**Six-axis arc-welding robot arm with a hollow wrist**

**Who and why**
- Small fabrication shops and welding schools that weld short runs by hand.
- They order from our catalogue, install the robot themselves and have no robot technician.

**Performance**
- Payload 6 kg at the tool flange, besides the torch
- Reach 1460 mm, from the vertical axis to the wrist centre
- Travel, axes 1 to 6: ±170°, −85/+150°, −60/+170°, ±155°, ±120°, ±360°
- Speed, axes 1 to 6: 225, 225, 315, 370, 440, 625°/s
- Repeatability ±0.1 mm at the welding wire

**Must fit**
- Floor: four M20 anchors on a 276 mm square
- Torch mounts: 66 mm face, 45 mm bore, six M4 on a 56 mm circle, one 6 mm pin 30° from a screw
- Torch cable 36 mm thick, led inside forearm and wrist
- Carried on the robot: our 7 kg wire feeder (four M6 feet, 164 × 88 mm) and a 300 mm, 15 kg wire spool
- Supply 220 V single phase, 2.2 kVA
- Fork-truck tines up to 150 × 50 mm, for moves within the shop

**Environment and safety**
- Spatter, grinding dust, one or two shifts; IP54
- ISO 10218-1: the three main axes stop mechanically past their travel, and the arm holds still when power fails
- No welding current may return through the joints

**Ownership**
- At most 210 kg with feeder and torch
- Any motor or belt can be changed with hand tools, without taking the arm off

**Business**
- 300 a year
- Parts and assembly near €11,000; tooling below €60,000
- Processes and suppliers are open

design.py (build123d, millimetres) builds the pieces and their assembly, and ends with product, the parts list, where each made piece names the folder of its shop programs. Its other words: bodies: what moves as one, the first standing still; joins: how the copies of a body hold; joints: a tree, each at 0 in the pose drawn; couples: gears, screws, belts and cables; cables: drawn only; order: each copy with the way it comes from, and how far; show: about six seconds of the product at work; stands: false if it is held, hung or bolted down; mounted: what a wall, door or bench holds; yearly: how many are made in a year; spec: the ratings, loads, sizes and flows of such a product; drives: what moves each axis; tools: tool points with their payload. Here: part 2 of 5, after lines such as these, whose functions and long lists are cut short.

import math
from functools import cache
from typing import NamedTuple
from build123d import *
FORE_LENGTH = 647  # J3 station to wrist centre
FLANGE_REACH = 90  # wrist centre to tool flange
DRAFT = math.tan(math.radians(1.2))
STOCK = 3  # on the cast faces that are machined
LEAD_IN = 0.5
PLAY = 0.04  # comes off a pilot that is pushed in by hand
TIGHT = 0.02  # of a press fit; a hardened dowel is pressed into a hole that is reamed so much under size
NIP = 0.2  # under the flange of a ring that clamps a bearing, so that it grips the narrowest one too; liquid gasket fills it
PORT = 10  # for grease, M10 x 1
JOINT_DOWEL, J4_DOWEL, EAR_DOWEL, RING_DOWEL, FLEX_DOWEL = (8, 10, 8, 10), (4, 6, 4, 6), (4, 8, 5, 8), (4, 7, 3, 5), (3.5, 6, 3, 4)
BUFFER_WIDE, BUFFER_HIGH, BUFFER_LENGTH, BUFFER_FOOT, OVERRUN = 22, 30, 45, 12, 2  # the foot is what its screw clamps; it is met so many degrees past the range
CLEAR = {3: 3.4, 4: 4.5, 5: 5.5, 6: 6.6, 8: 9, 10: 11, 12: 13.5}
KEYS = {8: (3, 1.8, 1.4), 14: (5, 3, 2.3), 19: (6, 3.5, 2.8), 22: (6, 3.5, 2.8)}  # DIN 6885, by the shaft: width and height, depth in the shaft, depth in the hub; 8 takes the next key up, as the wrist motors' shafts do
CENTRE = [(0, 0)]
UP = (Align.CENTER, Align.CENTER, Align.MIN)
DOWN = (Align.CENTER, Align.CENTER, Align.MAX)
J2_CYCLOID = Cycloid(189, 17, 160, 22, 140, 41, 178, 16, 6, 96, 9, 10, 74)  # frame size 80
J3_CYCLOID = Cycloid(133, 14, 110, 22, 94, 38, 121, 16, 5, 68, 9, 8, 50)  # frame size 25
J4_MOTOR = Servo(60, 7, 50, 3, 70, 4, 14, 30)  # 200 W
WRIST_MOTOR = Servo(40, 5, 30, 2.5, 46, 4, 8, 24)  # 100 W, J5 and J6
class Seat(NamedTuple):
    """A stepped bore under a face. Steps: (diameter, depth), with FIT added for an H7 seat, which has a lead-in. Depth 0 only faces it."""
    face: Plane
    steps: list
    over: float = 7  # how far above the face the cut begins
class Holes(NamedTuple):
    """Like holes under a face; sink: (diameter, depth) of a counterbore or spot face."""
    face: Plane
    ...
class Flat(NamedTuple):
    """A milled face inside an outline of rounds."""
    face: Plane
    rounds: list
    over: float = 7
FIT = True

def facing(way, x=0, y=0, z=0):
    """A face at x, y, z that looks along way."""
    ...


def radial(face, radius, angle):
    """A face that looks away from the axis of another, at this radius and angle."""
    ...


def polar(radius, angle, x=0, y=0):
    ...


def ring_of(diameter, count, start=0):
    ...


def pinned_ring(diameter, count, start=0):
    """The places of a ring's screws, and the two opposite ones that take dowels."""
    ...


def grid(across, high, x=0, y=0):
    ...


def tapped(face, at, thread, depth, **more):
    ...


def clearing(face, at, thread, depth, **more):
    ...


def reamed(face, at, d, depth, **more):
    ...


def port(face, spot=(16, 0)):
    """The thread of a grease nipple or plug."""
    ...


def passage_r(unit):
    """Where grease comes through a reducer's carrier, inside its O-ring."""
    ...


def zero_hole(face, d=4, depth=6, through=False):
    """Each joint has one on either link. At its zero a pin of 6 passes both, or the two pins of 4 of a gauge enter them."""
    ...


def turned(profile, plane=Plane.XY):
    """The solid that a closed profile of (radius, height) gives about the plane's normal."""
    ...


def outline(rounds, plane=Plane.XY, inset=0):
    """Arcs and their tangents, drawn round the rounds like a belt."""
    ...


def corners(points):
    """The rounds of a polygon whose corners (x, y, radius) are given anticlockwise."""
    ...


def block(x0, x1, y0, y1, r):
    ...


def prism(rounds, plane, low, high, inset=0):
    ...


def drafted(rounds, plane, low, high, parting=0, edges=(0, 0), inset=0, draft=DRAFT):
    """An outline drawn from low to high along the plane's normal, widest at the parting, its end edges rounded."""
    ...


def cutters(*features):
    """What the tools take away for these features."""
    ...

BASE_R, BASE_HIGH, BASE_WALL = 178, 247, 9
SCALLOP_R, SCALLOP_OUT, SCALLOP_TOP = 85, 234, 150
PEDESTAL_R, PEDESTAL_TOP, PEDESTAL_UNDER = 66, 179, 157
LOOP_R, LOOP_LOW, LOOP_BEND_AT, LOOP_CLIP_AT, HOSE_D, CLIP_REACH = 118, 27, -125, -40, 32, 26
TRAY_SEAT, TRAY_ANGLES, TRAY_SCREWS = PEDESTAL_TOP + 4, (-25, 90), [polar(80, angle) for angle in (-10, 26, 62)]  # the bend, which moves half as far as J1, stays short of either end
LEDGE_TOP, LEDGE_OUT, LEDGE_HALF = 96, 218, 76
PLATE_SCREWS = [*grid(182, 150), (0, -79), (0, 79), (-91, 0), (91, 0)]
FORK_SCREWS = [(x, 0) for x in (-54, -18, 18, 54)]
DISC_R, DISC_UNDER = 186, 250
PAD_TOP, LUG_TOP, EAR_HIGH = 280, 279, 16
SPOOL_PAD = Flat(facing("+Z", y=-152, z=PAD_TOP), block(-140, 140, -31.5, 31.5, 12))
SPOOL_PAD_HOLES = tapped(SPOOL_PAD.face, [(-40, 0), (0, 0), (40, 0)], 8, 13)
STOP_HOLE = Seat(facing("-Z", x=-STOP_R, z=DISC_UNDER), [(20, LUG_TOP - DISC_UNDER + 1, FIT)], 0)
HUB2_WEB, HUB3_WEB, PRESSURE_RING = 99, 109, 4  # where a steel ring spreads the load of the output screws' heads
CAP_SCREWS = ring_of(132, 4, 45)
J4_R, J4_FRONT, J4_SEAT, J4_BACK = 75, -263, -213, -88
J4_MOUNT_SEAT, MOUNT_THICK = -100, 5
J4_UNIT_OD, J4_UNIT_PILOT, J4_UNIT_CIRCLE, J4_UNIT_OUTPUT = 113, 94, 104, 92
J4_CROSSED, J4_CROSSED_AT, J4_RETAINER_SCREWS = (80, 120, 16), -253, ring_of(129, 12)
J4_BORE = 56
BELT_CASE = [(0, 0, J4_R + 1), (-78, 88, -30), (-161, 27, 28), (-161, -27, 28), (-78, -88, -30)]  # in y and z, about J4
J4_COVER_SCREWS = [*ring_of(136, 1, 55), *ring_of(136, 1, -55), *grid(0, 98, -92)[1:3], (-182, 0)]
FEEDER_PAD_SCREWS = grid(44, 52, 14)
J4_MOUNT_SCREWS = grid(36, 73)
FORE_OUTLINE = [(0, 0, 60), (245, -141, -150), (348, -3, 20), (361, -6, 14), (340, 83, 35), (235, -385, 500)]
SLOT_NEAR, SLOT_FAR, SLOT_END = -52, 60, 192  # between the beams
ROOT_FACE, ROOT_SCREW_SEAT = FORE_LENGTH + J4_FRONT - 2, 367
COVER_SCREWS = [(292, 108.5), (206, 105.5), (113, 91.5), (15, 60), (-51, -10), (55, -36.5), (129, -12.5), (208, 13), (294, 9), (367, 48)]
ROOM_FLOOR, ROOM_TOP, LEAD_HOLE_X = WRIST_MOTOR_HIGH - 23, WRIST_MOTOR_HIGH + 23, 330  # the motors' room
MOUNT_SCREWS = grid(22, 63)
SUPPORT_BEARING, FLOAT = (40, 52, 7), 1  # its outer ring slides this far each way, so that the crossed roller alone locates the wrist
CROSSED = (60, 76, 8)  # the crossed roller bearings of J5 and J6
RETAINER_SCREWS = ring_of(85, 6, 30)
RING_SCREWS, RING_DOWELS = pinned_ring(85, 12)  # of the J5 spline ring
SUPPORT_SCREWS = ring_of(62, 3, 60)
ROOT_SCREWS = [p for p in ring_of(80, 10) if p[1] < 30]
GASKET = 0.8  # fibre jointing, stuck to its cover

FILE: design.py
COVER_HIGH, COVER_WALL, J4_COVER_HIGH = 25, 4, 33
COVER_SINK, J4_COVER_SINK = 11, 8  # counterbores of the M4 heads
J4_FLUTE_ANGLES = (55, -55, -90, 90, 180)  # those of the J4 cover run out through its side
COVER_RIM = Flat(facing("-Z"), block(-420, 420, -160, 160, 12), 4)
COVER_HOLES = clearing(facing("+Z", z=COVER_HIGH - 6), COVER_SCREWS, 4, COVER_HIGH - 6, sink=(COVER_SINK, 0), over=7)
J4_COVER_HOLES = clearing(facing("+Z", z=J4_COVER_HIGH - 12), J4_COVER_SCREWS, 4, J4_COVER_HIGH - 12, sink=(J4_COVER_SINK, 0), over=13)
J4_COVER_FLUTES = [Flat(J4_COVER_HOLES.face, [(x, y, J4_COVER_SINK / 2), (*polar(10, angle, x, y), J4_COVER_SINK / 2)], J4_COVER_HOLES.over) for (x, y), angle in zip(J4_COVER_SCREWS, J4_FLUTE_ANGLES)]
TUBE_OD, TUBE_SCREWS = 54, ring_of(66, 3, 30)
TUBE_BORE = Seat(facing("+Z", z=J4_COVER_HIGH - 3), [(78, 0), (TUBE_OD, 9, FIT)], 4)
TUBE_HOLES = tapped(TUBE_BORE.face, TUBE_SCREWS, 3, 6, through=True)


def cover_body(rounds, high):
    return drafted(rounds, Plane.XY, -STOCK, high, -STOCK, (0, 12), draft=3 * DRAFT)


def cover_room(rounds, screws, high):
    with BuildPart() as room:
        add(drafted(rounds, Plane.XY, -STOCK, high - COVER_WALL, -STOCK, (0, 8), COVER_WALL, 3 * DRAFT))
        with Locations(*((x, y, -STOCK - 2) for x, y in screws)):
            Cone(6.5, 7.5, high + STOCK + 2, align=UP, mode=Mode.SUBTRACT)
    return room.part


@cache
def make_j5_cover():
    with BuildPart() as cover:
        add(cover_body(FORE_OUTLINE, COVER_HIGH))
        add(cover_room(FORE_OUTLINE, COVER_SCREWS, COVER_HIGH), mode=Mode.SUBTRACT)
        add(cutters(COVER_RIM, COVER_HOLES), mode=Mode.SUBTRACT)
    return cover.part


def make_j6_cover():
    with BuildPart() as cover:
        add(make_j5_cover())
        mirror(about=Plane.XZ, mode=Mode.REPLACE)
    return cover.part


def j4_cover_room():
    with BuildPart() as room:
        add(cover_room(BELT_CASE, J4_COVER_SCREWS, J4_COVER_HIGH))
        with Locations((0, 0, J4_COVER_HIGH - 9)):  # boss of the guide tube
            Cone(39, 42, 6, align=UP, mode=Mode.SUBTRACT)
    return room.part


def make_j4_cover():
    with BuildPart() as cover:
        add(cover_body(BELT_CASE, J4_COVER_HIGH))
        add(j4_cover_room(), mode=Mode.SUBTRACT)
        add(cutters(COVER_RIM, J4_COVER_HOLES, TUBE_BORE), mode=Mode.SUBTRACT)
        add(cutters(*J4_COVER_FLUTES, TUBE_HOLES), mode=Mode.SUBTRACT)
    return cover.part


# ---------------------------------------------------------------- wrist housing; z = 0 at the wrist centre, the flange below
WRIST_R, WRIST_END, WRIST_DECK = 57, -80, -36
NEAR_EAR, FAR_EAR, EAR_TOP = SLOT_NEAR + 2, SLOT_FAR - 2, 20
MODULE, PINION_TEETH, WHEEL_TEETH = 0.8, 17, 85  # the last stage of J6
PINION_Y = MODULE * (PINION_TEETH + WHEEL_TEETH) / 2
ECCENTRIC, SHIM = 0.3, 0.5  # the pinion's sleeve is turned until its teeth run without play, and shims do the same for the bevels
SLEEVE_OD, COLLAR_FROM, COLLAR_TO, COLLAR_FLAT = 19, 18, 24, 11
EAR_SIDE, GEAR_ROOM = 25, 30
HOLLOW = 45  # clear bore of the flange
J6_BEARING_TOP = -62
EAR_PILOT, EAR_SUNK, TRUNNION_SCREWS = 48, 6, grid(29, 14)
EAR_SCREWS, EAR_DOWELS = pinned_ring(37, 10)

WRIST_BORE = Seat(facing("-Z", z=WRIST_END), [(140, 0), (94.4, 5), (CROSSED[1], J6_BEARING_TOP - WRIST_END, FIT), (72, 31), (60, 37, FIT), (54, 39), (HOLLOW + 2, 46)], 4)
NEAR_EAR_FLAT = Flat(facing("-Y", y=NEAR_EAR), block(-60, 60, -100, 55, 12), 9)
FAR_EAR_FLAT = Flat(facing("+Y", y=FAR_EAR), block(-45, 45, -45, 100, 12), 6)
NEAR_EAR_BORE = Seat(NEAR_EAR_FLAT.face, [(EAR_PILOT, EAR_SUNK, FIT)], 0)
FAR_EAR_BORE = Seat(FAR_EAR_FLAT.face, [(20, 3, FIT), (17, 9)], 0)
PINION_BORE = Seat(facing("+Z", ECCENTRIC, PINION_Y, EAR_TOP), [(GEAR_ROOM, EAR_TOP + COLLAR_TO + SHIM), (SLEEVE_OD, 70, FIT), (17, 80.5)], 2)
WRIST_HOLES = {
    "retainer": tapped(WRIST_BORE.face.offset(-5), RETAINER_SCREWS, 3, 8),
    "hub": tapped(NEAR_EAR_FLAT.face.offset(-EAR_SUNK), EAR_SCREWS, 4, 13),
    "hub dowels": reamed(NEAR_EAR_FLAT.face.offset(-EAR_SUNK), EAR_DOWELS, EAR_DOWEL[2], EAR_DOWEL[3] + 1),
    "trunnion": tapped(FAR_EAR_FLAT.face, TRUNNION_SCREWS, 3, 7),
    "sleeve": tapped(facing("+X", EAR_SIDE - 1, PINION_Y, -(COLLAR_FROM + COLLAR_TO) / 2), [(-6, 0), (6, 0)], 4, 12, through=True),
    "grease": port(facing("-X", 2 - EAR_SIDE, PINION_Y, 4), ())._replace(through=True, over=1),
    "zero": zero_hole(facing("-Z", y=52.5, z=WRIST_END)),  # for J5 with the forearm's nose, and for J6 with the flange's dowel
}


@cache
def wrist_body():
    low = WRIST_END - STOCK
    with BuildPart() as ear:  # the near ear takes the J5 hub
        add(prism([(0, 0, 31), (-44, -50, 6), (44, -50, 6)], facing("-Y"), 20, 60))
        add(drafted(block(-70, 70, -70, -23, 4), Plane.XY, low, 40, low), mode=Mode.INTERSECT)
        add(turned([(0, low), (WRIST_R - 0.5, low), (WRIST_R - 3, 40), (0, 40)]), mode=Mode.INTERSECT)
    with BuildPart() as body:
        with Locations((0, 0, low)):
            Cone(WRIST_R, WRIST_R - 1, WRIST_DECK - low, align=UP)
        fillet(body.edges().sort_by(Axis.Z)[-1], 5)
        add(ear.part)
        add(drafted(block(-EAR_SIDE, EAR_SIDE, 21.5, FAR_EAR + 4.5, 8), Plane.XY, low, EAR_TOP, low, (0, 3)))  # the far ear holds the bevel gears
        add(drafted(block(-70, 70, NEAR_EAR - 4.5, 70, 4), Plane.XY, low, 40, low), mode=Mode.INTERSECT)
    return body.part


def wrist_rooms():
    return [turned([(0, WRIST_END - 45), (32, WRIST_END - 45), (33, WRIST_END - STOCK), (31, -53), (21, -49), (20, -43), (0, -43)])]


def make_wrist_housing():
    with BuildPart() as wrist:
        add(wrist_body())
        add(wrist_rooms(), mode=Mode.SUBTRACT)
        add(cutters(WRIST_BORE), mode=Mode.SUBTRACT)
        add(cutters(NEAR_EAR_FLAT, FAR_EAR_FLAT), mode=Mode.SUBTRACT)
        add(cutters(NEAR_EAR_BORE, FAR_EAR_BORE), mode=Mode.SUBTRACT)
        add(cutters(PINION_BORE, *WRIST_HOLES.values()), mode=Mode.SUBTRACT)
    return wrist.part


# ---------------------------------------------------------------- turned pieces
class Round(NamedTuple):
    """Steps (diameter, z at which it ends) of the outside and of the bore, from start."""
    start: float
    outside: list
    inside: list = []


def side_of(start, steps, way):
    """The line of the outside (way 1) or bore (way -1), with a lead-in at each edge that stands out."""
    line, sizes = [], [-1e3 * way, *(d for d, _ in steps), -1e3 * way]
    for k, (d, end) in enumerate(steps):
        r = d / 2
        first, last = (min(LEAD_IN, max(way * (d - other) / 4, 0)) for other in (sizes[k], sizes[k + 2]))
        line += [(r - way * first, start), (r, start + first)] if first else [(r, start)]
        line += [(r, end - last), (r - way * last, end)] if last else [(r, end)]
        start = end
    return line


def section_of(piece):
    bore = side_of(piece.start, piece.inside, -1) if piece.inside else [(0, piece.start), (0, piece.outside[-1][1])]
    return side_of(piece.start, piece.outside, 1) + bore[::-1]


def turned_piece(piece, *features):
    with BuildPart() as part:
        with BuildSketch(Plane.XZ):
            Polygon(*section_of(piece), align=None)
        revolve(axis=Axis.Z)
        for feature in features:
            add(cutters(feature), mode=Mode.SUBTRACT)
    return part.part


def top(z):
    return facing("+Z", z=z)


BACKLASH = 0.015  # off each gear; with the pairs lapped and set, the flange has under 5 minutes of play


def flank(teeth, turns=1, module=MODULE):
    """Half an involute tooth from root to tip, as (distance from the pitch circle, angle from the tooth's middle), less the backlash."""
    pitch = module * teeth / 2
    base = pitch * math.cos(math.radians(20))
    involute = lambda r: math.tan(a := math.acos(min(base / r, 1))) - a
    half = (math.pi * module / 2 - BACKLASH) / 2 / pitch + involute(pitch)
    return [(h * module, (half - involute(pitch + h * module)) * turns) for h in (-1.25, -0.6, 0, 0.5, 1)]


def toothed(teeth, half, start=0):
    """(distance, angle) of all corners round a wheel; a tooth stands at the angle start."""
    return [(h, math.radians(start) + math.tau * k / teeth + a) for k in range(teeth) for h, a in [*((h, -a) for h, a in half), *half[::-1]]]


def tooth_gaps(teeth, low, high):
    with BuildPart() as gaps:
        with BuildSketch(top(low)):
            Circle(MODULE * (teeth + 6) / 2)
            points = [(MODULE * teeth / 2 + h + 0.02 * (h == MODULE), a) for h, a in toothed(teeth, flank(teeth))]
            Polygon(*((r * math.cos(a), r * math.sin(a)) for r, a in points), align=None, mode=Mode.SUBTRACT)
        extrude(amount=high - low)
    return gaps.part


def pulley_od(teeth):
    return round(3 * teeth / math.pi - 0.76, 1)


KEY_LENGTH = 12  # the 2 N m of J6 at its peak press on the pulley's keyway with 46 MPa


def keyway(start):
    """Closed at both ends, in an 8 mm shaft."""
    width, depth, _ = KEYS[8]
    return Flat(facing("+X", 4 - depth), [(0, z, width / 2) for z in (start + width / 2, start + KEY_LENGTH - width / 2)], depth + 1)


J4_BELT_AT, J5_BELT_AT, J6_BELT_AT = -78, 106, 89.5  # middle of each belt, along J4's axis for the first and J5's for the other two
SET_SCREW_ANGLES = (0, 90)  # in a pulley, the first stands on the key
TUBE_SEAT = J4_BACK + GASKET + J4_COVER_HIGH - 3
DRIVE_SCREWS, SPLINE_SCREWS = ring_of(82, 6), ring_of(54, 12, 15)
FLANGE_SCREWS = [p for p in ring_of(53, 6, 30) if p[1] < 20]
TOOL_SCREWS, TOOL_PIN = ring_of(56, 6), ring_of(56, 1, 90)  # hollow tool flange: 45 H7, six M4 and one 6 H7 on 56
MOUNT_CIRCLE = ring_of(75, 4, 45)

STOP_SLEEVE_OD, STOP_SLEEVE_BORE, STOP_SLEEVE_LENGTH, STOP_HANG = 27, 17.5, 34, 38  # only the sleeve, of polyurethane tube, reaches down to the base's lug
STOP_PIN = Round(0, [(18, STOP_SLEEVE_LENGTH), (STOP_SLEEVE_OD, STOP_HANG), (STOP_HOLE.steps[0][0] - PLAY, STOP_HANG + LUG_TOP - DISC_UNDER)])  # it hangs in its seat on a washer, which is screwed to its end
STOP_PIN_END = tapped(top(STOP_PIN.outside[-1][1]), CENTRE, 8, 16)
BUFFER_HOLE = clearing(top(BUFFER_LENGTH), CENTRE, 6, BUFFER_LENGTH, sink=(11, BUFFER_LENGTH - BUFFER_FOOT))  # the head lies deeper than the block is squeezed
J4_PULLEY_BORE, J4_BELT_WIDTH = 60, 11
J4_UNIT_FLANGE, J4_UNIT_FACE_AT, J4_UNIT_INPUT = 10, 28, -40  # from the reducer's seat; its sizes are estimated
ROOT_SEAT, J4_HUB_END = ROOT_FACE - 3 - FORE_LENGTH, J4_SEAT - J4_UNIT_FACE_AT - 0.2  # short of the reducer's output, so that the two clamp the bearing's inner ring
# The bearing's inner ring centres hub and output, and one diamond pin clocks them. Friction under the nine screws holds 180 N m, against the peak of 92.
J4_DOWEL_AT, *J4_HUB_SCREWS = ring_of(68, 10, 90)
J4_HUB = Round(ROOT_SEAT, [(J4_UNIT_OUTPUT - PLAY, J4_CROSSED_AT), (J4_CROSSED[0] - TIGHT / 2, J4_HUB_END)], [(J4_BORE, J4_HUB_END)])
J4_HUB_HOLES = [
    clearing(facing("-Z", z=ROOT_SEAT), J4_HUB_SCREWS, 4, J4_HUB_END - ROOT_SEAT, sink=(7.5, 10)), reamed(facing("-Z", z=ROOT_SEAT), [J4_DOWEL_AT], J4_DOWEL[0] - TIGHT, J4_HUB_END - ROOT_SEAT, through=True),
    tapped(facing("-Z", z=ROOT_SEAT), [(x, -y) for x, y in ROOT_SCREWS], 5, 10)]
DRIVE_TUBE = Round(J4_SEAT - J4_UNIT_INPUT, [(92, J4_SEAT - J4_UNIT_INPUT + 6), (74, -110), (70 + TIGHT, -100), (66, J4_BELT_AT - J4_BELT_WIDTH / 2 - 3.5), (J4_PULLEY_BORE + 5 * TIGHT, -70)], [(66, -114), (J4_BORE, -70)])
DRIVE_TUBE_HOLES = clearing(facing("-Z", z=DRIVE_TUBE.start), DRIVE_SCREWS, 3, 6)
GUIDE_TUBE = Round(J4_FRONT - 3, [(TUBE_OD - 0.2, TUBE_SEAT), (76, TUBE_SEAT + 4)], [(50, TUBE_SEAT + 4)])
GUIDE_TUBE_HOLES = clearing(top(TUBE_SEAT + 4), TUBE_SCREWS, 3, 4)
# The torch cable runs inside the liner; the four leads of J5 and J6 have the greased ring room between liner and guide tube to themselves, and slide on its acetal and the liner's PTFE.
# They are threaded with their plugs on, before the liner goes in: the gap in its flange passes over them, and the lead clamp then grips them.
LINER_OD, LINER_WALL, LINER_FROM, LINER_TO, LEAD_R = 40, 1, LEAD_HOLE_X + 5 - FORE_LENGTH, TUBE_SEAT + 13, 22.5
LEAD_D, LEAD_ANGLES, LEAD_GAP, LEAD_SQUEEZE = 4, (72, 84, 96, 108), 28, 0.4
LEAD_NOTCH = [(*polar(LEAD_R, angle), 3) for angle in (70, 90, 110)]
LINER_BUSH = Round(ROOT_SCREW_SEAT - 2, [(60, ROOT_SCREW_SEAT), (J4_BORE + 5 * TIGHT, ROOT_FACE - 4)], [(LINER_OD + 0.4, ROOT_FACE - 4)])
LINER_BUSH_NOTCH = Flat(top(LINER_BUSH.start - 0.5), LEAD_NOTCH, 14)
# J5 carries 43 N m at its peak, and its reducer bears 87 for a moment. Friction alone holds 61 under the flexspline, 58 on the ear and 82 under the spline ring;
# two hardened diamond pins in each of these joints take the rest, and shear at 90 N m or more. The hub lies on the ear on liquid gasket.
FLEX_SEAT, HUB_FLOOR, J5_BEARING_AT, CLAMP_END = 56, 57, 60, 71
FLEX_DOWEL_AT = 30  # round the axis, between two screws
FLEX_SCREWS, FLEX_DOWELS, CLAMP_SCREWS = ring_of(19, 6), ring_of(22, 2, FLEX_DOWEL_AT), ring_of(53, 6, 30)
J5_HUB = Round(-NEAR_EAR - EAR_SUNK, [(EAR_PILOT - PLAY, 0.3 - NEAR_EAR), (65, J5_BEARING_AT), (CROSSED[0] + TIGHT, 65.3)], [(10, FLEX_SEAT), (27.2, HUB_FLOOR), (46, 65.3)])
J5_HUB_HOLES = {
    "ear": clearing(top(HUB_FLOOR), EAR_SCREWS, 4, HUB_FLOOR - J5_HUB.start, sink=(7.5, 4.2)),
    "ear dowels": reamed(top(HUB_FLOOR), EAR_DOWELS, EAR_DOWEL[0] - TIGHT, HUB_FLOOR - J5_HUB.start, through=True),
    "flexspline": tapped(top(FLEX_SEAT), FLEX_SCREWS, 5, FLEX_SEAT - J5_HUB.start, through=True),
    "flexspline dowels": reamed(top(FLEX_SEAT), FLEX_DOWELS, FLEX_DOWEL[0] - TIGHT, FLEX_DOWEL[1] + 1),
    "clamp": tapped(top(J5_HUB.outside[-1][1]), CLAMP_SCREWS, 3, 6.5),
}
J5_CLAMP = Round(65.5, [(CROSSED[0] - PLAY, J5_BEARING_AT + CROSSED[2]), (65, CLAMP_END)], [(45, CLAMP_END)])  # it draws the inner ring against the hub's shoulder
J5_CLAMP_HOLES = clearing(top(CLAMP_END), CLAMP_SCREWS, 3, CLAMP_END - J5_CLAMP.start, sink=(6, 3))
SPLINE_SEAT = 77.4
SPLINE_RING = Round(68, [(CROSSED[1] - PLAY, 70 + NIP), (94, 75), (68, SPLINE_SEAT + 3)], [(70, CLAMP_END + 0.6), (46, SPLINE_SEAT), (60, SPLINE_SEAT + 3)])
SPLINE_RING_HOLES = [clearing(top(75), RING_SCREWS, 3, 5), tapped(top(SPLINE_SEAT), SPLINE_SCREWS, 3, SPLINE_SEAT - SPLINE_RING.inside[0][1], through=True), reamed(top(75), RING_DOWELS, RING_DOWEL[2], 5, through=True)]
# The wave generator thrusts both ways. Its shaft runs in two flanged bearings F688, one from either end of the cap's bore, and collar and pulley shut their inner rings in
GENERATOR_BEARING_ENDS, BEARING_FLANGE_D, BEARING_FLANGE_THICK = (89.5, 99.5), 18, 1.1
CAP_BORE_FROM, CAP_END = GENERATOR_BEARING_ENDS[0] + BEARING_FLANGE_THICK, GENERATOR_BEARING_ENDS[1] - BEARING_FLANGE_THICK
J5_CAP = Round(81.4, [(68, 92), (24, CAP_END)], [(60, 83.9), (45, 85.4), (22, 89.5), (BEARING_FLANGE_D + 1, CAP_BORE_FROM), (16 - TIGHT / 2, CAP_END)])
J5_CAP_HOLES = clearing(top(92), SPLINE_SCREWS, 3, 8.1)
J5_SHAFT = Round(78.2, [(8, 88.5), (10.5, GENERATOR_BEARING_ENDS[0]), (8, 113)])
J5_SHAFT_FLATS = [Flat(radial(top(0), 3.5, angle), block(-10, 10, 74, 88, 4), 2) for angle in SET_SCREW_ANGLES]  # under the wave generator's set screws
J5_KEYWAY = keyway(100)
J5_SHAFT_END = tapped(facing("-Z", z=J5_SHAFT.start), CENTRE, 4, 6.5)  # its screw takes the wave generator's thrust
J6_INPUT_BEARINGS, PINION_BEARINGS = (61.5, 77.5), (22, 38, 43)  # where each begins
SHRUNK = 0.015  # the bevels are shrunk on to ground seats, which carry the torque; their pins only secure them
BEARING_SPACER = Round(0, [(10.5, 11)], [(8.1, 11)])
TRUNNION = Round(55.3, [(20 - PLAY, FAR_EAR), (44, 64), (SUPPORT_BEARING[0] + TIGHT / 2, 72), (22, 84)], [(16 - TIGHT / 2, 83), (13.5, 84)])
TRUNNION_HOLES = clearing(top(72), TRUNNION_SCREWS, 3, 72 - FAR_EAR)
J6_SHAFT = Round(51, [(5 + SHRUNK, J6_INPUT_BEARINGS[0] - 1), (10.5, J6_INPUT_BEARINGS[0]), (8, 96)])
J6_SHAFT_PIN = Holes(facing("+X", 2.5, 0, 58), CENTRE, 1.5, 5, through=True)
J6_KEYWAY = keyway(83)
PINION_SHAFT = Round(7, [(6 + SHRUNK, PINION_BEARINGS[0]), (8, 48), (10.5, 50), (MODULE * (PINION_TEETH + 2), 60)])
PINION_SHAFT_PIN = Holes(facing("+X", 3, 0, 14), CENTRE, 2, 6, through=True)
ECCENTRIC_SLEEVE = Round(COLLAR_FROM, [(28, COLLAR_TO), (SLEEVE_OD - TIGHT, 49.5)], [(13.5, 49.5)])
SLEEVE_BORE = Seat(facing("-Z", -ECCENTRIC, z=COLLAR_FROM), [(16 - TIGHT / 2, PINION_BEARINGS[-1] + 5 - COLLAR_FROM, FIT)], 0)

SLEEVE_FLAT = Flat(facing("-Z", z=COLLAR_TO + 1), block(COLLAR_FLAT, COLLAR_FLAT + 10, -20, 20, 4), 8)  # two set screws bear on it, one against the other
GEAR_HUB = Round(42, [(52, 51), (MODULE * (WHEEL_TEETH + 2), 60), (65, 62), (CROSSED[0], 67)], [(HOLLOW, 64), (HOLLOW + 2.2, 67)])
CABLE_BUSH = Round(35, [(HOLLOW - 0.15, 64), (HOLLOW + 2, 67), (HOLLOW - 0.15, 87)], [(41, 87)])  # keeps the torch cable off the steel; the flange shuts its collar in
GEAR_HUB_HOLES = tapped(top(67), FLANGE_SCREWS, 3, 7)
TOOL_FLANGE = Round(67.2, [(CROSSED[0] - PLAY, 70), (65, 86), (66, FLANGE_REACH)], [(HOLLOW, FLANGE_REACH)])
TOOL_FLANGE_HOLES = [clearing(top(FLANGE_REACH), FLANGE_SCREWS, 3, 22.8, sink=(6, 13)), tapped(top(FLANGE_REACH), TOOL_SCREWS, 4, 9), reamed(top(FLANGE_REACH), TOOL_PIN, 6, 8)]
J6_RETAINER = Round(70, [(CROSSED[1] - PLAY, 75 + NIP), (94, 80), (78, 86)], [(70, 82), (72, 86)])
J6_RETAINER_HOLES = clearing(top(80), RETAINER_SCREWS, 3, 5)
# The torch's mount is insulated from the robot, so that no welding current returns through the wrist: by a disc, bushes under the adapter's screws, and a dowel of glass laminate.
DISC_END, ADAPTER_END, ADAPTER_PILOT, ADAPTER_BORE, TOOL_DOWEL = 93, 105, 46, 43, 30  # the dowel reaches through disc and adapter into the collision mount
BUSH_OD, BUSH_LENGTH, BUSH_COLLAR = 6, 6.5, (9, 1.5)
INSULATING_DISC = Round(87.5, [(HOLLOW - PLAY, FLANGE_REACH), (84, DISC_END), (ADAPTER_BORE - PLAY, ADAPTER_END + 3)], [(39, ADAPTER_END + 3)])  # its spigot lines the adapter
INSULATING_DISC_HOLES = [Holes(top(DISC_END), TOOL_SCREWS, BUSH_OD + 0.2, 3, through=True), reamed(top(DISC_END), TOOL_PIN, 6, 3, through=True)]
TORCH_ADAPTER = Round(DISC_END, [(84, ADAPTER_END), (ADAPTER_PILOT - PLAY, ADAPTER_END + 3)], [(ADAPTER_BORE, ADAPTER_END + 3)])
TORCH_ADAPTER_HOLES = [
    Holes(top(ADAPTER_END), TOOL_SCREWS, BUSH_OD + 0.2, 12, sink=(9.5, 7.5), through=True), tapped(top(ADAPTER_END), MOUNT_CIRCLE, 4, 12, through=True), reamed(top(ADAPTER_END), TOOL_PIN, 6, 12, through=True)]


def make_stop_pin():
    return turned_piece(STOP_PIN, STOP_PIN_END)


def make_stop_sleeve():
    return make_ring(STOP_SLEEVE_BORE, STOP_SLEEVE_OD, STOP_SLEEVE_LENGTH)


@cache
def make_buffer():
    with BuildPart() as buffer:
        Box(BUFFER_WIDE, BUFFER_HIGH, BUFFER_LENGTH, align=UP)
        add(cutters(BUFFER_HOLE), mode=Mode.SUBTRACT)
    return buffer.part


def make_j4_hub():
    return turned_piece(J4_HUB, *J4_HUB_HOLES)


def make_j4_drive_tube():
    return turned_piece(DRIVE_TUBE, DRIVE_TUBE_HOLES)


def make_cable_liner():
    return make_ring(LINER_OD - 2 * LINER_WALL, LINER_OD, LINER_TO - LINER_FROM)


def make_liner_bush():
    return turned_piece(LINER_BUSH, LINER_BUSH_NOTCH)


def make_guide_tube():
    return turned_piece(GUIDE_TUBE, GUIDE_TUBE_HOLES)


def make_j5_hub():
    return turned_piece(J5_HUB, *J5_HUB_HOLES.values())


def make_j5_clamp_ring():
    return turned_piece(J5_CLAMP, J5_CLAMP_HOLES)


def make_spline_ring():
    return turned_piece(SPLINE_RING, *SPLINE_RING_HOLES)


def make_j5_cap():
    return turned_piece(J5_CAP, J5_CAP_HOLES)


def make_j5_shaft():
    return turned_piece(J5_SHAFT, *J5_SHAFT_FLATS, J5_KEYWAY, J5_SHAFT_END)


def make_trunnion():
    return turned_piece(TRUNNION, TRUNNION_HOLES)


def make_j6_shaft():
    return turned_piece(J6_SHAFT, J6_KEYWAY, J6_SHAFT_PIN)


def make_bearing_spacer():
    return turned_piece(BEARING_SPACER)


def make_eccentric_sleeve():
    return turned_piece(ECCENTRIC_SLEEVE, SLEEVE_BORE, SLEEVE_FLAT)


def make_pinion_shaft():
    with BuildPart() as shaft:
        add(turned_piece(PINION_SHAFT, PINION_SHAFT_PIN))
        add(tooth_gaps(PINION_TEETH, 50, 60), mode=Mode.SUBTRACT)
    return shaft.part


def make_gear_hub():
    with BuildPart() as wheel:
        add(turned_piece(GEAR_HUB, GEAR_HUB_HOLES))
        add(tooth_gaps(WHEEL_TEETH, 51, 60), mode=Mode.SUBTRACT)
    return wheel.part


def make_cable_bush():
    return turned_piece(CABLE_BUSH)


def make_tool_flange():
    return turned_piece(TOOL_FLANGE, *TOOL_FLANGE_HOLES)


def make_j6_retainer():
    return turned_piece(J6_RETAINER, J6_RETAINER_HOLES)


def make_insulating_disc():
    return turned_piece(INSULATING_DISC, *INSULATING_DISC_HOLES)


@cache
def make_insulating_bush():
    return turned_piece(Round(-BUSH_LENGTH, [(BUSH_OD, 0), BUSH_COLLAR], [(4.1, BUSH_COLLAR[1])]))


def make_torch_adapter():
    return turned_piece(TORCH_ADAPTER, *TORCH_ADAPTER_HOLES)


# ---------------------------------------------------------------- pieces cut from sheet, flat on z = 0
class Sheet(NamedTuple):
    """A flat, its bends (x, y of any point on the line, direction of the flange; all fold up 90 degrees) and the holes drilled after."""
    flat: Sketch
    thick: float
    bends: list = []
    drilled: list = []


K_FACTOR = 0.43


def bend_radius(thick):
    return 1.5 * thick


def allowance(thick):
    return math.pi / 2 * (bend_radius(thick) + K_FACTOR * thick)


def setback(thick):
    """From the outside of a flange back to its bend line."""
    return bend_radius(thick) + thick - allowance(thick) / 2


def formed(sheet):
    t = sheet.thick
    with BuildPart() as part:
        extrude(sheet.flat, amount=t, dir=(0, 0, 1))
        for x, y, heading in sheet.bends:
            way = Vector(1, 0).rotate(Axis.Z, heading)
            start, end = (Plane(Vector(x, y) + way * allowance(t) * k, z_dir=way) for k in (-0.5, 0.5))
            axis = Axis(start.origin + Vector(0, 0, t + bend_radius(t)), way.cross(Vector(0, 0, 1)))
            flange = part.part.split(end, Keep.TOP).translate(-way * allowance(t)).rotate(axis, 90)
            split(bisect_by=start, keep=Keep.BOTTOM)
            revolve(part.faces().filter_by(start).sort_by(Axis(start.origin, way))[-1], axis, 90)
            add(flange)
        for holes in sheet.drilled:
            add(cutters(holes), mode=Mode.SUBTRACT)
    return part.part


def pierced(rounds, *holes, slots=()):
    """A flat inside an outline or a diameter, with holes (diameter, places) and M4 slots along x."""
    with BuildSketch() as flat:
        if isinstance(rounds, list):
            add(Face(outline(rounds)))
        else:
            Circle(rounds / 2)
        for d, places in holes:
            with Locations(*places):
                Circle(d / 2, mode=Mode.SUBTRACT)
        if slots:
            with Locations(*slots):
                SlotCenterToCenter(4, CLEAR[4], mode=Mode.SUBTRACT)
    return flat.sketch


def threads_in(thick, places, thread):
    return tapped(top(thick), places, thread, thick, through=True)


PLATE_THICK, SOCKET_AT, BOARD_AT, BATTERY_AT, EARTH_AT = 4, (0, -38), (-38, 34), (50, 28), (-72, -8)  # the connector plate
HARNESS_X, HARNESS_SCREWS = -24, grid(16, 0, 6, -8)[:2]
SOCKET_SCREWS = grid(130, 32, *SOCKET_AT)  # size 24B bulkhead housing
BOARD_SIZE, BOARD_THICK, BOARD_HOLES = (76, 56), 1.6, grid(67, 47)
BATTERY_PLUG, ENCODER_HEADER = (28, 0), (0, 20)  # on the board
STANDOFFS = [(BOARD_AT[0] + x, BOARD_AT[1] + y) for x, y in BOARD_HOLES]
BATTERY_SCREWS = grid(0, 72, *BATTERY_AT)[1:3]
WRIST_MOTOR_SCREWS = ring_of(WRIST_MOTOR.circle, 2, 45)
RAIL_SCREWS = grid(24, 66, 90)  # between the elbow's pad and the hose bracket's foot, so that their tips are free
RAIL_FROM, RAIL_TO, RAIL_NEAR, RAIL_FAR, RAIL_HIGH = 60, 328, -54, 74, 33
RAIL_THICK = 4
RAIL_ROW = 10  # from a flange's edge to its holes, which keep clear of the bend
FEEDER_FEET = grid(164, 88, 217, 10)
BRACKET_THICK = 6
HOSE_BRACKET_X, HOSE_BRACKET_LENGTH, HOSE_BRACKET_SCREWS = 95, 180, grid(0, 34, 117, 22)[1:3]
SPOOL_AT, SPOOL_SLOPE, SPOOL_Y = (156, 494), 43, -263
SPOOL_ARM_THICK, SPOOL_BRACKET_THICK = 8, 8  # for a full spool of 15 kg
SPOOL_SCREWS, SPOOL_SPARE, SPOOL_SPARE_HOLE = grid(100, 48, 0, 333), grid(52, 36, -9, 312), 7  # the lower nuts lie flat above the bracket's bend
SPOOL_TAB, INLET_AT = 263, (-98, 74)  # along the arm to the tab's back; across the arm and out from it
INLET_THICK, INLET_SCREWS = 12, [(-25, 0), (25, 0)]
GUARD_R, GUARD_DEEP, GUARD_THICK, GUARD_FROM, GUARD_SWEEP = 163, 100, 3, 225, 359
WIRE_WINDOW = (116, 30, 25, 88, 8)  # in the band: from, through degrees; low, high; corners
GUARD_SCREWS = [polar(72, angle) for angle in (240, 260)]
GUARD_WASHER = (13, 37, GUARD_THICK)  # lies in the disc's hole, so that the spindle is clamped on steel
POCKET_LENGTH, POCKET_WIDE, POCKET_HIGH, POCKET_WALL, POCKET_NEAR = 264, 220, 80, 5, 243
POCKET_CORNER = 8
NECK_THICK = 10


@cache
def connector_plate():
    with BuildSketch() as flat:
        add(pierced(block(-99, 99, -88, 88, 6), (CLEAR[4], PLATE_SCREWS)))
        with Locations(SOCKET_AT):
            RectangleRounded(112, 35, 2, mode=Mode.SUBTRACT)
    return Sheet(flat.sketch, PLATE_THICK, drilled=[threads_in(PLATE_THICK, [*SOCKET_SCREWS, *HARNESS_SCREWS, EARTH_AT], 4), threads_in(PLATE_THICK, STANDOFFS + BATTERY_SCREWS, 3)])


def bracket_holes(clip, screws, thread):
    """The thread of a clip in the flange, and the holes in the foot."""
    return [tapped(facing("-X", *clip), CENTRE, 6, BRACKET_THICK, through=True), clearing(facing("-Z"), screws, thread, BRACKET_THICK)]


@cache
def harness_bracket():
    line = HARNESS_X + setback(BRACKET_THICK)
    flat = pierced(block(line - 54 + setback(BRACKET_THICK), 22, -3, 19, 3))
    return Sheet(flat, BRACKET_THICK, [(line, 0, 180)], bracket_holes((HARNESS_X, -SOCKET_AT[1] - CLIP_REACH, 43), HARNESS_SCREWS, 4))


@cache
def cable_tray():  # it lies upside down, so that its two lips lead the cables on
    thick, inner, outer, ends = 2, PEDESTAL_R + 4, BASE_R - BASE_WALL - 7, [(-angle, side) for angle, side in zip(TRAY_ANGLES, (1, -1))]
    with BuildSketch() as flat:
        Circle(outer)
        Circle(inner, mode=Mode.SUBTRACT)
        Polygon((0, 0), *(polar(2 * outer, -angle) for angle in (TRAY_ANGLES[1], 30, TRAY_ANGLES[0])), align=None, mode=Mode.INTERSECT)
        with Locations(polar(SCALLOP_OUT, -45)):
            Circle(SCALLOP_R + BASE_WALL - 3, mode=Mode.SUBTRACT)
        for angle, side in ends:
            with Locations(Rot(0, 0, angle) * Pos(LOOP_R, 5 * side)):
                RectangleRounded(72, 30, 4)
        with Locations(*((x, -y) for x, y in TRAY_SCREWS)):
            Circle(CLEAR[4] / 2, mode=Mode.SUBTRACT)
    return Sheet(flat.sketch, thick, [(*polar(7, angle + 90 * side, *polar(LOOP_R, angle)), angle + 90 * side) for angle, side in ends])


@cache
def arm_cap():
    return Sheet(pierced(144, (30, CENTRE), (CLEAR[4], CAP_SCREWS)), 2)


@cache
def j4_motor_mount():  # bedded on sealant, it covers its window wherever it stands in its slots
    return Sheet(pierced(block(-36.5, 36.5, -42, 42, 16), (J4_MOTOR.pilot + 0.4, CENTRE), slots=J4_MOUNT_SCREWS), MOUNT_THICK, drilled=[threads_in(MOUNT_THICK, ring_of(J4_MOTOR.circle, 4, 45), 4)])


@cache
def wrist_motor_mount():
    return Sheet(pierced(block(-22, 22, -37, 37, 4), (WRIST_MOTOR.pilot + 0.4, CENTRE), slots=MOUNT_SCREWS), MOUNT_THICK, drilled=[threads_in(MOUNT_THICK, WRIST_MOTOR_SCREWS, 4)])


@cache
def support_ring():
    return Sheet(pierced(72, (48, CENTRE), (CLEAR[3], SUPPORT_SCREWS)), 2)


@cache
def j4_retainer():  # it clamps the outer ring of the crossed roller bearing
    return Sheet(pierced(140, (108, CENTRE), (CLEAR[4], J4_RETAINER_SCREWS)), 5)


def pressure_ring(unit):
    wide = HEADS[unit.output_thread][0] + 4
    return Sheet(pierced(unit.output_circle + wide, (unit.output_circle - wide, CENTRE), (CLEAR[unit.output_thread], ring_of(unit.output_circle, unit.output_screws))), PRESSURE_RING)


@cache
def liner_flange():
    with BuildSketch() as flat:
        add(pierced(GUIDE_TUBE.outside[-1][0], (LINER_OD + 0.2, CENTRE), (CLEAR[3], TUBE_SCREWS)))
        Rectangle(LEAD_GAP, 50, align=(Align.CENTER, Align.MIN), mode=Mode.SUBTRACT)
        fillet(flat.vertices().group_by(Axis.Y)[-1], 3)
    return Sheet(flat.sketch, 2)


@cache
def lead_clamp():  # it shuts the gap in the liner's flange, and presses the leads on the liner
    with BuildSketch() as flat:
        add(pierced(GUIDE_TUBE.outside[-1][0], (LINER_OD + 0.6, CENTRE), (CLEAR[3], TUBE_SCREWS[:2])))
        with Locations((0, 9)):
            Rectangle(90, 40, align=(Align.CENTER, Align.MIN), mode=Mode.INTERSECT)
        with BuildSketch(mode=Mode.SUBTRACT):
            Circle(LINER_OD / 2 + LEAD_D - LEAD_SQUEEZE)
            Rectangle(len(LEAD_ANGLES) * (LEAD_D + 0.5), 60, mode=Mode.INTERSECT)
    return Sheet(flat.sketch, 4)


def gasket(rounds, screws):
    with BuildSketch() as flat:
        add(Face(outline(rounds, inset=0.3)))
        add(Face(outline(rounds, inset=5)), mode=Mode.SUBTRACT)
        with Locations(*screws):
            Circle(6.5)
            Circle(CLEAR[4] / 2, mode=Mode.SUBTRACT)
        add(Face(outline(rounds, inset=0.3)), mode=Mode.INTERSECT)
    return Sheet(flat.sketch, GASKET)


@cache
def cover_gasket():
    return gasket(FORE_OUTLINE, COVER_SCREWS)


@cache
def j4_gasket():
    return gasket(BELT_CASE, J4_COVER_SCREWS)


@cache
def zero_plate():
    return Sheet(pierced(block(-8, 8, -6.5, 6.5, 1), (CLEAR[3], CENTRE)), 2)


@cache
def feeder_plate():
    return Sheet(pierced(block(-22, 126, -52, 52, 8), (CLEAR[6], FEEDER_PAD_SCREWS)), 8, drilled=[threads_in(8, RAIL_SCREWS, 6), threads_in(8, HOSE_BRACKET_SCREWS, 5)])


@cache
def feeder_rail():
    near, far = RAIL_NEAR + setback(RAIL_THICK), RAIL_FAR - setback(RAIL_THICK)
    flange = RAIL_HIGH - setback(RAIL_THICK)
    row = [(RAIL_TO - 20 * k, y) for y in (near - flange + RAIL_ROW, far + flange - RAIL_ROW) for k in range(1, 11)]  # large and small by turns
    return Sheet(pierced(block(RAIL_FROM, RAIL_TO, near - flange, far + flange, 5), (CLEAR[6], RAIL_SCREWS + FEEDER_FEET), (9, row[::2]), (5, row[1::2])), RAIL_THICK, [(RAIL_FROM, near, -90), (RAIL_FROM, far, 90)])


@cache
def hose_bracket():
    line = HOSE_BRACKET_X + setback(BRACKET_THICK)
    tip = line - HOSE_BRACKET_LENGTH + setback(BRACKET_THICK)
    edge = corners([(tip, -18, 5), (line - 25, -50, 20), (127, -50, 5), (127, 6, 5), (tip, 6, 5)])
    return Sheet(pierced(edge), BRACKET_THICK, [(line, 0, 180)], bracket_holes((HOSE_BRACKET_X, -8, HOSE_BRACKET_LENGTH - 10), HOSE_BRACKET_SCREWS, 5))


@cache
def spool_bracket():
    thick = SPOOL_BRACKET_THICK
    line = SPOOL_Y + setback(thick)
    upright = facing("-Y", y=SPOOL_Y, z=-PAD_TOP)
    places = [(x, SPOOL_PAD.face.origin.Y) for x, _ in SPOOL_PAD_HOLES.at]
    flat = pierced(block(-73, 73, line - 88 + setback(thick), -136, 5), (CLEAR[8], places))
    return Sheet(flat, thick, [(0, line, -90)], [clearing(upright, SPOOL_SCREWS, 8, thick), Holes(upright, SPOOL_SPARE[2:], SPOOL_SPARE_HOLE, thick, through=True)])


def along_spool_arm(a, b):
    return tuple(Vector(*SPOOL_AT) + Vector(a, b).rotate(Axis.Z, SPOOL_SLOPE))[:2]


TAB_BACK = Pos(*along_spool_arm(SPOOL_TAB, INLET_AT[0]), INLET_AT[1]) * Rot(0, 0, SPOOL_SLOPE) * facing("+X").location


@cache
def spool_arm():
    thick = SPOOL_ARM_THICK
    line = SPOOL_TAB - setback(thick)
    tab = lambda out: line + out - setback(thick)  # where a point of the tab lies in the flat
    edge = [(-155, -53, 8), (tab(24), -53, 6), (tab(54), -92, 8), (tab(54), -136, 5), (tab(94), -136, 5), (tab(94), -62, 12), (tab(30), 2, 10), (167, 2, 40), (-8, 68, 40), (-252, 68, 12)]
    points = [(-74, 277, 5), (78, 277, 5), *((*along_spool_arm(a, b), r) for a, b, r in edge)]
    flat = pierced(corners(points), (CLEAR[8], SPOOL_SCREWS), (CLEAR[12], [SPOOL_AT]), (22, [along_spool_arm(tab(INLET_AT[1]), INLET_AT[0])]))
    drilled = [
        threads_in(thick, [(SPOOL_AT[0] + x, SPOOL_AT[1] + y) for x, y in GUARD_SCREWS], 4),
        Holes(top(thick), SPOOL_SPARE, SPOOL_SPARE_HOLE, thick, through=True),
        clearing(Plane(TAB_BACK), INLET_SCREWS, 5, thick)]
    return Sheet(flat, thick, [(*along_spool_arm(line, 0), SPOOL_SLOPE)], drilled)


@cache
def inlet_block():
    """It insulates the wire, which carries the welding voltage, from the arm."""
    return Sheet(pierced(block(-36, 36, -19, 19, 3), (12.4, CENTRE)), INLET_THICK, drilled=[threads_in(INLET_THICK, INLET_SCREWS, 5)])


@cache
def guard_disc():
    return Sheet(pierced(2 * GUARD_R, (GUARD_WASHER[1] + 0.5, CENTRE), (CLEAR[4], GUARD_SCREWS)), GUARD_THICK)


@cache
def pocket_neck():
    places = [(x, LEDGE_OUT - 16) for x, _ in FORK_SCREWS]
    return Sheet(pierced(block(-80, 80, LEDGE_OUT - 32, POCKET_NEAR, 2), (CLEAR[10], places)), NECK_THICK)


def make_connector_plate():
    return formed(connector_plate())


def make_harness_bracket():
    return formed(harness_bracket())


def make_cable_tray():
    return formed(cable_tray())


def make_arm_cap():
    return formed(arm_cap())


def make_j4_motor_mount():
    return formed(j4_motor_mount())


def make_wrist_motor_mount():
    return formed(wrist_motor_mount())


def make_support_ring():
    return formed(support_ring())


def make_j4_retainer():
    return formed(j4_retainer())


def make_j2_pressure_ring():
    return formed(pressure_ring(J2_CYCLOID))


def make_j3_pressure_ring():
    return formed(pressure_ring(J3_CYCLOID))


def make_liner_flange():
    return formed(liner_flange())


def make_lead_clamp():
    return formed(lead_clamp())


def make_cover_gasket():
    return formed(cover_gasket())


def make_j4_gasket():
    return formed(j4_gasket())


def make_zero_plate():
    return formed(zero_plate())


def make_feeder_plate():
    return formed(feeder_plate())


def make_feeder_rail():
    return formed(feeder_rail())


def make_hose_bracket():
    return formed(hose_bracket())


def make_spool_bracket():
    return formed(spool_bracket())


def make_spool_arm():
    return formed(spool_arm())


def make_inlet_block():
    return formed(inlet_block())


def make_guard_disc():
    return formed(guard_disc())


def make_pocket_neck():
    return formed(pocket_neck())


def make_guard_band():
    start, sweep, low, high, corner = WIRE_WINDOW
    with BuildPart() as window:
        with BuildSketch(Plane.XZ.rotated((0, 0, start))):
            with Locations((GUARD_R - GUARD_THICK - 1, low)):
                Rectangle(GUARD_THICK + 2, high - low, align=Align.MIN)
        revolve(axis=Axis.Z, revolution_arc=sweep)
        fillet(window.edges().sort_by(SortBy.LENGTH)[:4], corner)
    with BuildPart() as band:
        with BuildSketch(Plane.XZ):
            with Locations((GUARD_R - GUARD_THICK, 0)):
                Rectangle(GUARD_THICK, GUARD_DEEP, align=Align.MIN)
        revolve(axis=Axis.Z, revolution_arc=GUARD_SWEEP)
        add(window.part, mode=Mode.SUBTRACT)
    return band.part


def make_fork_pocket():
    with BuildPart() as pocket:
        with BuildSketch(Plane.YZ):
            RectangleRounded(POCKET_WIDE, POCKET_HIGH, POCKET_CORNER)
            RectangleRounded(POCKET_WIDE - 2 * POCKET_WALL, POCKET_HIGH - 2 * POCKET_WALL, POCKET_CORNER - POCKET_WALL, mode=Mode.SUBTRACT)
        extrude(amount=POCKET_LENGTH / 2, both=True)
    return pocket.part


def make_battery_board():
    with BuildPart() as board:
        with BuildSketch():
            Rectangle(*BOARD_SIZE)
            with Locations(*BOARD_HOLES):
                Circle(1.6, mode=Mode.SUBTRACT)
        extrude(amount=BOARD_THICK)
    return board.part


# ---------------------------------------------------------------- standard parts
HEADS = {3: (5.5, 2.5), 4: (7, 3), 5: (8.5, 4), 6: (10, 5), 8: (13, 6), 10: (16, 8)}  # ISO 4762: across, key
NUTS = {8: (13, 6.8), 12: (18, 10.8)}  # ISO 4032: across, high
BUTTONS = {3: (5.7, 1.65, 2), 4: (7.6, 2.2, 2.5), 8: (14, 4.4, 5)}  # ISO 7380: across, high, key


def hexagon(across, low, high):
    with BuildPart() as bar:
        with BuildSketch(top(low)):
            RegularPolygon(across / 2, 6, major_radius=False)
        extrude(amount=high - low)
    return bar.part


def revolved(*profile):
    with BuildPart() as part:
        with BuildSketch(Plane.XZ):
            Polygon(*profile, align=None)
        revolve(axis=Axis.Z)
    return part.part


@cache
def make_screw(d, length, kind="ISO4762"):
    tip = [(0, -length), (0.4 * d, -length), (d / 2, 0.1 * d - length), (d / 2, 0)]
    if kind == "ISO4026":
        head, high, key = [], 0, d / 2
    elif kind == "ISO7380":
        across, high, key = BUTTONS[d]
        head = [(across / 2, 0), (across / 2, 0.15 * high), (0.42 * across, 0.55 * high), (0.25 * across, high)]
    else:
        (across, key), high = HEADS[d], d
        head = [(across / 2, 0), (across / 2, 0.9 * d), (across / 2 - 0.09 * d, d)]
    with BuildPart() as screw:
        add(revolved(*tip, *head, (0, high)))
        add(hexagon(key, high - 0.55 * (high or d), high), mode=Mode.SUBTRACT)
    return screw.part


def make_nut(d):
    across, high = NUTS[d]
    with BuildPart() as nut:
        add(hexagon(across, 0, high))
        Hole(d / 2)
    return nut.part


def make_standoff():
    with BuildPart() as post:
        add(hexagon(5.5, 0, 10))
        Cylinder(1.5, 3, align=DOWN)
        with Locations((0, 0, 10)):
            Hole(1.5, 7)
    return post.part


@cache
def make_dowel(d, length):
    return revolved((0, 0), (0.4 * d, 0), (d / 2, 0.1 * d), (d / 2, length - 0.1 * d), (0.4 * d, length), (0, length))


@cache
def make_diamond_pin(d, shank, head_d, head):
    """Its round shank stands on z = 0; the head hangs below, with its two lands toward y and its sides relieved at 30 degrees."""
    r, land = (head_d - PLAY) / 2, head_d / 4
    waist = land / 2 + math.sqrt(r**2 - (land / 2) ** 2) * math.tan(math.radians(30))
    with BuildPart() as pin:
        add(revolved((0, -head), (0.35 * head_d, -head), (r, 0.15 * head_d - head), (r, 0), (d / 2, 0), (d / 2, shank - 0.1 * d), (0.4 * d, shank), (0, shank)))
        with BuildSketch():
            Circle(head_d)
            Polygon((waist, 0), (0, waist * math.sqrt(3)), (-waist, 0), (0, -waist * math.sqrt(3)), align=None, mode=Mode.SUBTRACT)
        extrude(amount=-head, mode=Mode.SUBTRACT)
    return pin.part


@cache
def make_key():
    with BuildPart() as key:
        with BuildSketch():
            SlotOverall(KEY_LENGTH, KEYS[8][0], rotation=90)
        extrude(amount=KEYS[8][0])
    return key.part


def make_spring_pin(d, length):
    with BuildPart() as pin:
        add(revolved((0.3 * d, 0), (0.4 * d, 0), (d / 2, -0.22 * d), (d / 2, 0.22 * d - length), (0.4 * d, -length), (0.3 * d, -length)))
        with Locations((0, -d / 2, 0)):
            Box(0.12 * d, d, length, align=DOWN, mode=Mode.SUBTRACT)
    return pin.part


def make_ring_terminal():
    with BuildPart() as terminal:
        with BuildSketch():
            Circle(4.25)
            with Locations((3.8, 0)):
                Rectangle(7.6, 3.4)
            Circle(2.15, mode=Mode.SUBTRACT)
        extrude(amount=0.8)
        with BuildSketch(facing("+X", 7, 0, 2)):
            Circle(2)
            Circle(1.2, mode=Mode.SUBTRACT)
        extrude(amount=4.8)
    return terminal.part


@cache
def make_ring(bore, outside, width):
    return revolved((bore / 2, 0), (outside / 2, 0), (outside / 2, width), (bore / 2, width))


@cache
def make_flanged_ring(bore, outside, width):
    """The outer ring of a flanged ball bearing; its flange is on z = 0."""
    r, thick = BEARING_FLANGE_D / 2, BEARING_FLANGE_THICK
    return revolved((bore / 2, 0), (r, 0), (r, thick), (outside / 2, thick), (outside / 2, width), (bore / 2, width))


@cache
def make_race(bore, outside, width, outer):
    """A ring of a crossed roller or thin-section bearing; the rollers are a ridge on the inner one."""
    p, h, c, edge = (bore + outside) / 4, (outside - bore) / 9, width / 2, 0.3
    if outer:
        return revolved((p + 0.25, 0), (outside / 2 - edge, 0), (outside / 2, edge), (outside / 2, width - edge), (outside / 2 - edge, width), (p + 0.25, width), (p + 0.25, c + h), (p + 0.05, c + h), (p + 0.05 + h, c), (p + 0.05, c - h), (p + 0.25, c - h))
    return revolved((bore / 2, edge), (bore / 2 + edge, 0), (p - 0.25, 0), (p - 0.25, c - h + 0.05), (p, c - h + 0.05), (p + h - 0.05, c), (p, c + h - 0.05), (p - 0.25, c + h - 0.05), (p - 0.25, width), (bore / 2 + edge, width), (bore / 2, width - edge))


@cache
def make_lip_seal(shaft, outside, width):
    """Its back is on z = 0; the open side, above, faces the grease."""
    r, h = shaft / 2, (outside - shaft) / 2
    section = [(0.9, 0), (1, 0.1), (1, 1), (0.72, 1), (0.72, 0.28), (0.36, 0.28), (0.36, 0.9), (0.2, 0.9), (0, 0.7), (0.2, 0.28), (0.22, 0)]
    return revolved(*((r + a * h, b * width) for a, b in section))


@cache
def make_o_ring(bore, cord):
    with BuildPart() as ring:
        Torus((bore + cord) / 2, cord / 2)
    return ring.part


@cache
def make_grommet(hole, length, circle, *cables):
    """Slit, for cables evenly spaced on a circle; it seals them and takes their pull."""
    with BuildPart() as grommet:
        add(revolved((0, -length), (hole / 2 - 0.6, -length), (hole / 2, 1 - length), (hole / 2, 0), (hole / 2 + 3, 0), (hole / 2 + 3, 2), (hole / 2 + 1, 4), (0, 4)))
        for (x, y), d in zip(ring_of(circle, len(cables)), cables):
            with Locations((x, y, 4)):
                Hole(d / 2)
    return grommet.part


def make_rim_seal():
    """On the rim of the base; its lip, 4 high when free, wipes the turret."""
    gap = DISC_UNDER - BASE_HIGH
    return revolved((170, 0), (177, 0), (177, 1), (172, 1), (176.6, gap - 0.6), (176.6, gap), (175.8, gap), (170, 1.2))


def make_sealing_cap(d, high):
    r = d / 2
    return revolved((0, 0), (r, 0), (r, 0.5 - high), (r - 0.5, -high), (r - 2, -high), (r - 2, -1.5), (0, -1.5))


PIPE_LENGTH, PIPE_HEAD = 124, 14


def make_grease_pipe():
    """From the pedestal out through the base's wall."""
    with BuildPart() as pipe:
        add(revolved((0, -8), (PORT / 2, -8), (PORT / 2, 96), (PIPE_HEAD / 2, 98), (PIPE_HEAD / 2, PIPE_LENGTH - 7), (0, PIPE_LENGTH - 7)))
        add(hexagon(PIPE_HEAD, PIPE_LENGTH - 7, PIPE_LENGTH))
        with Locations((0, 0, PIPE_LENGTH)):
            CounterBoreHole(3.5, PORT / 2, 10)
    return pipe.part


def make_grease_nipple():
    with BuildPart() as nipple:
        add(revolved((1, -5.5), (5, -5.5), (5, 2), (2.4, 5), (2.4, 9), (3.25, 10.5), (2.4, 12.5), (1, 12.5)))
        add(hexagon(11, 0, 4) - make_ring(0, 2, 4))
    return nipple.part


def make_grease_plug():
    with BuildPart() as plug:
        Cylinder(PORT / 2, 8, align=DOWN)
        add(hexagon(5, -4, 0), mode=Mode.SUBTRACT)
    return plug.part


PAIR_D, PAIR_REACH = 21, 20  # the two cables of the arm harness in one clip

def make_clip(d, reach):
    with BuildPart() as clip:
        with BuildSketch(Plane.XZ):
            with Locations((reach, d / 2 + 2)):
                Circle(d / 2 + 2)
            with Locations((-8, 0)):
                Rectangle(reach + 8, 2, align=Align.MIN)
            with Locations((reach, d / 2 + 2)):
                Circle(d / 2 + 0.2, mode=Mode.SUBTRACT)
        extrude(amount=7.5, both=True)
        Hole(3.2)
    return clip.part


# ---------------------------------------------------------------- reducers
def ball_rows(unit, play):
    """The two angular contact rows between case and carrier."""
    r = unit.output / 2 + play
    return [p for z in (8 - unit.pilot_length, unit.output_length - 14) for p in ((r, z - 3), (r + 3, z), (r, z + 3))]


@cache
def make_cycloid_case(unit):
    pilot, low, high = (unit.pilot - PLAY) / 2, -unit.pilot_length, unit.output_length - 6
    with BuildPart() as case:
        groove = [(pilot, -7.8), (pilot - 1.6, -7.8), (pilot - 1.6, -5), (pilot, -5)]
        add(revolved((unit.output / 2 + 0.1, low), (pilot - 1, low), (pilot, low + 1), *groove, (pilot, 0), (unit.od / 2, 0), (unit.od / 2, unit.flange), (pilot, unit.flange), (pilot, high - 1), (pilot - 1, high), (unit.output / 2 + 0.1, high), *ball_rows(unit, 0.1)[::-1]))
        with PolarLocations(unit.circle / 2, unit.screws, 11.25):
            Hole(CLEAR[unit.thread] / 2)
    return case.part


@cache
def make_cycloid_output(unit):
    r, low, high = unit.output / 2, 1 - unit.pilot_length, unit.output_length
    with BuildPart() as carrier:
        ring = unit.face_ring / 2 + 1
        groove = [(ring + 1.4, high), (ring + 1.4, high - 1.6), (ring - 1.4, high - 1.6), (ring - 1.4, high)]
        sump = [(passage_r(unit) + 5, high), (passage_r(unit) + 5, high - 7), (0, high - 7)]
        add(revolved((18.5, low), (r, low), *ball_rows(unit, 0), (r, high - 5), (r - PLAY / 2, high - 5), (r - PLAY / 2, high - 0.5), (r - 0.5, high), *groove, *sump, (0, 20), (11.5, 20), (11.5, -2), (18.5, -2)))
        with Locations((0, 0, high)):
            with PolarLocations(unit.output_circle / 2, unit.output_screws):
                Hole(unit.output_thread / 2, 2 * unit.output_thread)
            with PolarLocations(unit.output_circle / 2, 1, 180):
                Hole(JOINT_DOWEL[0] / 2, JOINT_DOWEL[1])
            with PolarLocations(passage_r(unit), 3, 60):  # the way of the grease past the cranks and discs
                Hole(4)
    return carrier.part


def key_of(motor):
    """The parallel key in a motor's shaft."""
    width, depth, _ = KEYS[motor.shaft]
    with BuildPart() as key:
        with BuildSketch(Plane.YZ):
            with Locations((0, -0.6 * motor.shaft_length)):
                SlotOverall(0.6 * motor.shaft_length, width, rotation=90)
        extrude(amount=motor.shaft / 2 - depth + width)
    return key.part


def make_input_gear(motor, hub, reach):
    """On the motor's shaft, in its frame; reach: from the motor's seat to the reducer's."""
    tip, start = -motor.shaft_length, -motor.pilot_length - 1
    with BuildPart() as gear:
        add(revolved((motor.shaft / 2, start), (hub / 2, start), (hub / 2, tip - 4), (hub / 2 - 2, tip - 6), (11, tip - 6), (11, -reach - 12), (5.8, -reach - 12), (5.8, tip - 12), (3.3, tip - 12), (3.3, tip), (motor.shaft / 2, tip)))
        with Locations((0, 0, tip)):
            Box(motor.shaft / 2 + KEYS[motor.shaft][2], KEYS[motor.shaft][0], start - tip, align=(Align.MIN, Align.CENTER, Align.MIN), mode=Mode.SUBTRACT)
    return gear.part


def make_j4_unit_housing():
    r, pilot = J4_UNIT_OUTPUT / 2 + 0.1, (J4_UNIT_PILOT - PLAY) / 2
    with BuildPart() as case:
        add(revolved((31.1, -32), (pilot - 1, -32), (pilot, -31), (pilot, 0), (J4_UNIT_OD / 2, 0), (J4_UNIT_OD / 2, J4_UNIT_FLANGE), (r, J4_UNIT_FLANGE), (r, 1.9), (31.1, 1.9), (31.1, -10), (39.1, -10), (39.1, -22), (31.1, -22)))
        with PolarLocations(J4_UNIT_CIRCLE / 2, 12, 15):
            Hole(CLEAR[4] / 2)
    return case.part


def make_j4_unit_output():
    shoulder, end = J4_SEAT - J4_CROSSED_AT - J4_CROSSED[2], J4_UNIT_FACE_AT
    ring = Round(2, [(J4_UNIT_OUTPUT - PLAY, shoulder), (J4_CROSSED[0] - TIGHT / 2, end)], [(62.8, 15), (J4_BORE, end)])
    with BuildPart() as output:
        add(turned_piece(ring))
        with Locations(*((x, y, end) for x, y in J4_HUB_SCREWS)):
            Hole(2, 10)
        with Locations((*J4_DOWEL_AT, end)):
            Hole(J4_DOWEL[2] / 2, J4_DOWEL[3] + 1)
    return output.part


def make_j4_unit_input():
    with BuildPart() as shaft:
        add(revolved((J4_BORE / 2, J4_UNIT_INPUT - 2), (33 - PLAY / 2, J4_UNIT_INPUT - 2), (33 - PLAY / 2, J4_UNIT_INPUT), (46, J4_UNIT_INPUT), (46, -33), (31, -33), (31, -21.9), (39, -21.9), (39, -10.1), (31, -10.1), (31, 14), (J4_BORE / 2, 14)))
        with Locations(*((x, y, -33) for x, y in DRIVE_SCREWS)):
            Hole(1.5, 7)
    return shaft.part
